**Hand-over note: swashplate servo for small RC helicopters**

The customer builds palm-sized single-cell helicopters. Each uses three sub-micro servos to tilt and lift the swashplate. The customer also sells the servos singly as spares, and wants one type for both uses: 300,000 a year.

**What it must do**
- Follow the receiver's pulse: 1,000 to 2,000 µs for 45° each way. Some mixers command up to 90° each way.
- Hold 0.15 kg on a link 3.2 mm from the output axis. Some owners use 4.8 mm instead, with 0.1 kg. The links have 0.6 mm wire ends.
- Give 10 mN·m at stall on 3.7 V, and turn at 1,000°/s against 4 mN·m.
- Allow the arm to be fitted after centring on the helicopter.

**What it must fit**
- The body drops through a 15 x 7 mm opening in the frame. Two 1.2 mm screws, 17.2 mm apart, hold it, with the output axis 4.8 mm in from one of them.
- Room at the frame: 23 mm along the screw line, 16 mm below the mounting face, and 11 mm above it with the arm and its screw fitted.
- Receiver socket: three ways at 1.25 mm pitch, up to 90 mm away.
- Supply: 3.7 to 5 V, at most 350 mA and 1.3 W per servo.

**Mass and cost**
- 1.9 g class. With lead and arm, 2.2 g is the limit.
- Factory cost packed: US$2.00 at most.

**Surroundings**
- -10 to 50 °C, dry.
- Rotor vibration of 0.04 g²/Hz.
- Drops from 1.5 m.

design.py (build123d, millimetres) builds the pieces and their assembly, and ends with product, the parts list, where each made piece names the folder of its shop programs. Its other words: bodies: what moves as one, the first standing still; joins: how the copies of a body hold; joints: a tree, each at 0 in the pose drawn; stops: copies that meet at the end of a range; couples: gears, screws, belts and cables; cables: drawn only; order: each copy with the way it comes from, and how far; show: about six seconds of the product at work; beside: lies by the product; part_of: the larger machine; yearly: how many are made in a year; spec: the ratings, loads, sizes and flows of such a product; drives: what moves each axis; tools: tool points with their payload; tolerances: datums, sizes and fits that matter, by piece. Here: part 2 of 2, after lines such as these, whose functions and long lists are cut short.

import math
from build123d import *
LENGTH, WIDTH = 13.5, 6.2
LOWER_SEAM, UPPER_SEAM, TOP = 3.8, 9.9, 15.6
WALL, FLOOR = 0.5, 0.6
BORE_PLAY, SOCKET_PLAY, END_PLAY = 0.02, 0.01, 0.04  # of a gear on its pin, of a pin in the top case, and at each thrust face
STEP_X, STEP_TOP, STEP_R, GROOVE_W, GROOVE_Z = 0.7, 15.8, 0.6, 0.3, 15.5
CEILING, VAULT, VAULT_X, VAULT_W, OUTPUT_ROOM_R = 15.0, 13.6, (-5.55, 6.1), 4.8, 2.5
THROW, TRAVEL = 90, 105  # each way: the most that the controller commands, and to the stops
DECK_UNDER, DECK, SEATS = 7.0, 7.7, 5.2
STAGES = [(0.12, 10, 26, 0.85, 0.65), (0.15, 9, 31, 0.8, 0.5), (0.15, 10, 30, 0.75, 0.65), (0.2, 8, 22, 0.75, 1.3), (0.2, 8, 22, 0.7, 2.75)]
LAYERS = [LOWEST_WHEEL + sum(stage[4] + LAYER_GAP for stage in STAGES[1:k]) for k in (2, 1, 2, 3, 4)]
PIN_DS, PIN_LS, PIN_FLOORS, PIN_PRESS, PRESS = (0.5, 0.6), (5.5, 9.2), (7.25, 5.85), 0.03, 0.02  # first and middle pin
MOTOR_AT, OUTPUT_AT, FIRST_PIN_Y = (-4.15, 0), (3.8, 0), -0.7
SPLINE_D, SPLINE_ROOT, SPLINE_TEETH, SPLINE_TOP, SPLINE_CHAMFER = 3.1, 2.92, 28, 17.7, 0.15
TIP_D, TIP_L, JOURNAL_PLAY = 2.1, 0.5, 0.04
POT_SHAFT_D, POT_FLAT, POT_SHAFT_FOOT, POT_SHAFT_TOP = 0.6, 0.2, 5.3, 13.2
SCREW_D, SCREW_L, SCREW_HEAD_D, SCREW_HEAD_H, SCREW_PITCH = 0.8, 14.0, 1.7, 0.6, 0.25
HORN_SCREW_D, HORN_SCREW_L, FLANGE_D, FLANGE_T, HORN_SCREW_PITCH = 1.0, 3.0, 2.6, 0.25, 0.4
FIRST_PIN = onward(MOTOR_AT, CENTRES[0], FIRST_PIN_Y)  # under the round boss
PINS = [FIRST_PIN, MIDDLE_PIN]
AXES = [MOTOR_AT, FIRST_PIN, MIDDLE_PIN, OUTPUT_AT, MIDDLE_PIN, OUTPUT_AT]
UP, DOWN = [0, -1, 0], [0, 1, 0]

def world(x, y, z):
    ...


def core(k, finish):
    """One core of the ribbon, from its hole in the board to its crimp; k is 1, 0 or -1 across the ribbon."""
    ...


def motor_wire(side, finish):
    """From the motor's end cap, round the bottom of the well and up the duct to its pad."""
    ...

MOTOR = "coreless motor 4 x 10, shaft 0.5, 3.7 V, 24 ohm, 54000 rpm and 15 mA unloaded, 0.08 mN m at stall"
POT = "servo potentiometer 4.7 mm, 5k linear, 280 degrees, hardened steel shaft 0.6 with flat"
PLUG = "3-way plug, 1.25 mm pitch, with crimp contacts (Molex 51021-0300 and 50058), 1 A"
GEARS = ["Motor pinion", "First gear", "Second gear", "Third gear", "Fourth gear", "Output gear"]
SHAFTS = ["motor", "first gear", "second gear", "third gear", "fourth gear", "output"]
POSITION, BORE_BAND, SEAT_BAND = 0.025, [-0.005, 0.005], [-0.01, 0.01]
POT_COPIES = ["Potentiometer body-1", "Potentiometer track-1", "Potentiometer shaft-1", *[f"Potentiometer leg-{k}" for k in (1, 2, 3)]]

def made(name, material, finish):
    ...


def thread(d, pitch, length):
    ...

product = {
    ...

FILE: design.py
    "pieces": {
        **made("Top case", "PA6", "#26262a plastic"),
        **made("Middle case", "PA6", "#26262a plastic"),
        **made("Bottom case", "PA6", "#26262a plastic"),
        # Teeth, pins, thrust faces and the output's journal run in grease, which isn't drawn
        **made("Motor pinion", "PA6", "white plastic"),
        **made("First gear", "acetal (POM)", "white plastic"),
        **made("Second gear", "PA6", "white plastic"),
        **made("Third gear", "PA6", "white plastic"),
        **made("Fourth gear", "PA6", "white plastic"),
        **made("Output gear", "acetal (POM)", "white plastic"),
        **made("Horn", "PA6", "white plastic"),
        **made("Gear pin", "stainless spring steel 301", "stainless steel"),
        **made("Middle pin", "stainless spring steel 301", "stainless steel"),
        **made("Control board", "FR4", "green"),
        "Case screw": {"bought": "pan head tapping screw 0.8 x 14, cross recess, nickel plated", "material": "steel", "finish": "nickel", "grams": 0.06, "threads": thread(SCREW_D, SCREW_PITCH, SCREW_L)},
        "Horn screw": {"bought": "flanged tapping screw 1.0 x 3, cross recess, nickel plated", "material": "steel", "finish": "nickel", "grams": 0.03, "threads": thread(HORN_SCREW_D, HORN_SCREW_PITCH, HORN_SCREW_L)},
        "Motor can": {"bought": MOTOR, "material": "steel, nickel plated", "finish": "nickel", "grams": 0.48},
        "Motor end cap": {"bought": MOTOR, "material": "PBT-GF30", "finish": "black plastic", "grams": 0.02},
        "Motor rotor": {"bought": MOTOR, "material": "copper and stainless steel", "finish": "copper", "grams": 0.1},
        "Potentiometer body": {"bought": POT, "material": "PBT-GF30", "finish": "green plastic", "grams": 0.04},
        "Potentiometer track": {"bought": POT, "material": "carbon film", "finish": "black", "grams": 0.002},
        "Potentiometer leg": {"bought": POT, "material": "brass, tinned", "finish": "tin", "grams": 0.0014},
        "Potentiometer shaft": {"bought": POT, "material": "stainless steel", "finish": "stainless steel", "grams": 0.03},
        "Plug housing": {"bought": PLUG, "material": "PA6", "finish": "white plastic", "grams": 0.03},
        "Crimp contact": {"bought": PLUG, "material": "phosphor bronze, tinned", "finish": "tin", "grams": 0.008},
    },
    "bodies": {
        "case": ["Middle case-1"],
        "motor": ["Motor rotor-1", "Motor pinion-1"],
        **{shaft: [f"{gear}-1"] for shaft, gear in zip(SHAFTS[1:-1], GEARS[1:-1])},
        "output": ["Output gear-1", "Potentiometer shaft-1"],
    },
    "joins": [
        ["Gear pin-1", "Middle case-1", "press"],
        ["Middle pin-1", "Middle case-1", "press"],
        ["Motor can-1", "Middle case-1", "press"],
        ["Potentiometer body-1", "Middle case-1", "press"],
        ["Motor pinion-1", "Motor rotor-1", "press"],
        ["Output gear-1", "Potentiometer shaft-1", "press"],
        *[[f"Potentiometer leg-{k}", "Control board-1", "solder"] for k in (1, 2, 3)],
        # The pegs are pressed in and locate the two covers; both screws clamp both seams
        ["Top case-1", "Middle case-1", "press"],
        ["Bottom case-1", "Middle case-1", "press"],
    ],
    "joints": [
        # The range is that between the stops; the controller keeps 15 degrees short of them
        {"name": "output", "type": "hinge", "on": "case", "moves": "output", "at": world(*OUTPUT_AT, STEP_TOP), "axis": UP, "range": [-TRAVEL, TRAVEL]},
        *[{"name": SHAFTS[k], "type": "hinge", "on": "case", "moves": SHAFTS[k], "at": world(*AXES[k], LAYERS[max(k - 1, 0)]), "axis": UP} for k in range(len(STAGES))],
    ],
    "stops": [{"joint": "output", "at": side * TRAVEL, "between": ["Output gear-1", "Top case-1"]} for side in (1, -1)],
    "couples": [{"follows": SHAFTS[k], "drive": SHAFTS[k + 1], "ratio": -STAGES[k][2] / STAGES[k][1], "between": [f"{GEARS[k]}-1", f"{GEARS[k + 1]}-1"]} for k in reversed(range(len(STAGES)))],
    # At 3.7 V: 0.08 mN m x 203 x 65 % gives 10.6 mN m at stall. It turns 1600 degrees a second unloaded, 1000 under 4 mN m and 840 under the rated 5
    "drives": [{"joint": "output", "by": ["Motor can-1", "Motor rotor-1"], "rated": 0.005, "peak": 0.01, "speed": 1000}],
    "tools": [{"on": "Output gear-1", "at": world(*OUTPUT_AT, SPLINE_TOP), "payload_kg": 0.15}],
    # One rail: 3.7 to 5 V from the receiver through the plug's red and brown cores, laid out for the 350 mA that the receiver allows a servo.
    # At 3.7 V it draws 25 mA running free, 80 mA under the rated load and 155 mA stalled; stalled at 5 V, 210 mA.
    # Orange core: the pulse, through R1 to the controller U1. Motor: H-bridge U2 (1.8 A), by its red and blue wire.
    # Potentiometer: across the rail, its wiper to U1's 10-bit converter, by its own three legs. No brake and no stop button.
    "cables": [core(1, "#7a3323 plastic"), core(0, "#dd2f18 plastic"), core(-1, "#f59a1e plastic"), motor_wire(-1, "red plastic"), motor_wire(1, "blue plastic")],
    "order": [
        {"put": ["Middle case-1"]},
        {"group": "motor", "steps": [{"put": ["Motor can-1", "Motor end cap-1", "Motor rotor-1"]}, {"put": ["Motor pinion-1"], "from": UP, "travel": 5}]},
        {"put": ["@motor"], "from": DOWN, "travel": 12},
        {"put": POT_COPIES, "from": DOWN, "travel": 16},
        {"put": ["Gear pin-1", "Middle pin-1"], "from": UP, "travel": 10},
        # The output gear is pressed home against an anvil under the potentiometer's shaft, before the board is there
        *[{"put": [f"{GEARS[k]}-1"], "from": UP, "travel": 10} for k in (2, 1, 3, 4, 5)],
        {"put": ["Top case-1"], "from": UP, "travel": 12},
        # The lead comes with its plug crimped on, and is soldered and trimmed on the loose board, from its top face
        {"put": ["Plug housing-1", *[f"Crimp contact-{k}" for k in (1, 2, 3)]], "from": [0, 0, 1], "travel": 10},
        # The legs and the motor's wires are then soldered on the board's open underside
        {"put": ["Control board-1"], "from": DOWN, "travel": 10},
        {"put": ["Bottom case-1"], "from": DOWN, "travel": 12},
        {"put": ["Case screw-2"], "from": DOWN, "travel": 20},
        {"put": ["Case screw-1"], "from": UP, "travel": 18},
        # The final test sets neutral and both ends through the lead; horn and screw are packed loose
        {"put": ["Horn-1", "Horn screw-1"], "from": [0, 0, 1], "travel": 10},
    ],
    "show": [{"move": {"output": 45}, "seconds": 0.8}, {"move": {"output": -45}, "seconds": 1.2}, {"move": {"output": THROW}, "seconds": 1.4},
             {"move": {"output": -THROW}, "seconds": 1.8}, {"move": {"output": 0}, "seconds": 1.0}],
    "beside": ["Horn-1", "Horn screw-1"],
    # Each centre distance is held within 0.025 and each bore within 0.005: core pins are sized after the first shots, and each lot is gauged
    "tolerances": {
        "Middle case": {"datums": [[0, WIDTH / 2 - WALL / 2, UPPER_SEAM], [*OUTPUT_AT, DECK], [*MOTOR_AT, DECK_UNDER - WALL]],
                        "features": [{"at": [*OUTPUT_AT, DECK], "d": POT_SHAFT_D + BORE_PLAY, "size": BORE_BAND},
                                     *[{"at": [*pin, DECK], "d": d - PIN_PRESS, "size": SEAT_BAND, "position": POSITION} for pin, d in zip(PINS, PIN_DS)]]},
        "Top case": {"datums": [[0, WIDTH / 2 - WALL / 2, UPPER_SEAM], [*OUTPUT_AT, TOP], [*FIRST_PIN, UPPER_SEAM]],
                     "features": [{"at": [*OUTPUT_AT, TOP], "d": SPLINE_D + JOURNAL_PLAY, "size": SEAT_BAND},
                                  *[{"at": [*pin, z], "d": d + SOCKET_PLAY, "size": BORE_BAND, "position": POSITION} for pin, d, z in zip(PINS, PIN_DS, (UPPER_SEAM, CEILING))]]},
        **{gear: {"features": [{"at": [0, 0, WALL], "d": d + BORE_PLAY, "size": BORE_BAND}]} for gear, d in zip(GEARS[1:], (*PIN_DS, POT_SHAFT_D, PIN_DS[1]))},
        "Output gear": {"features": [{"at": [0, 0, TOP - LAYERS[4]], "d": SPLINE_D, "size": SEAT_BAND}]},
    },
    # The load is the drive's peak. The controller holds a stall to that of 3.7 V on any rail
    "spec": {"grams": 1.9, "volts": 3.7, "watts": 1.3, "celsius": [-10, 50], "drop_mm": 1500, "g2_per_hz": 0.04,
             "loads": [{"joint": "output", "newton_metres": 0.01}]},
}
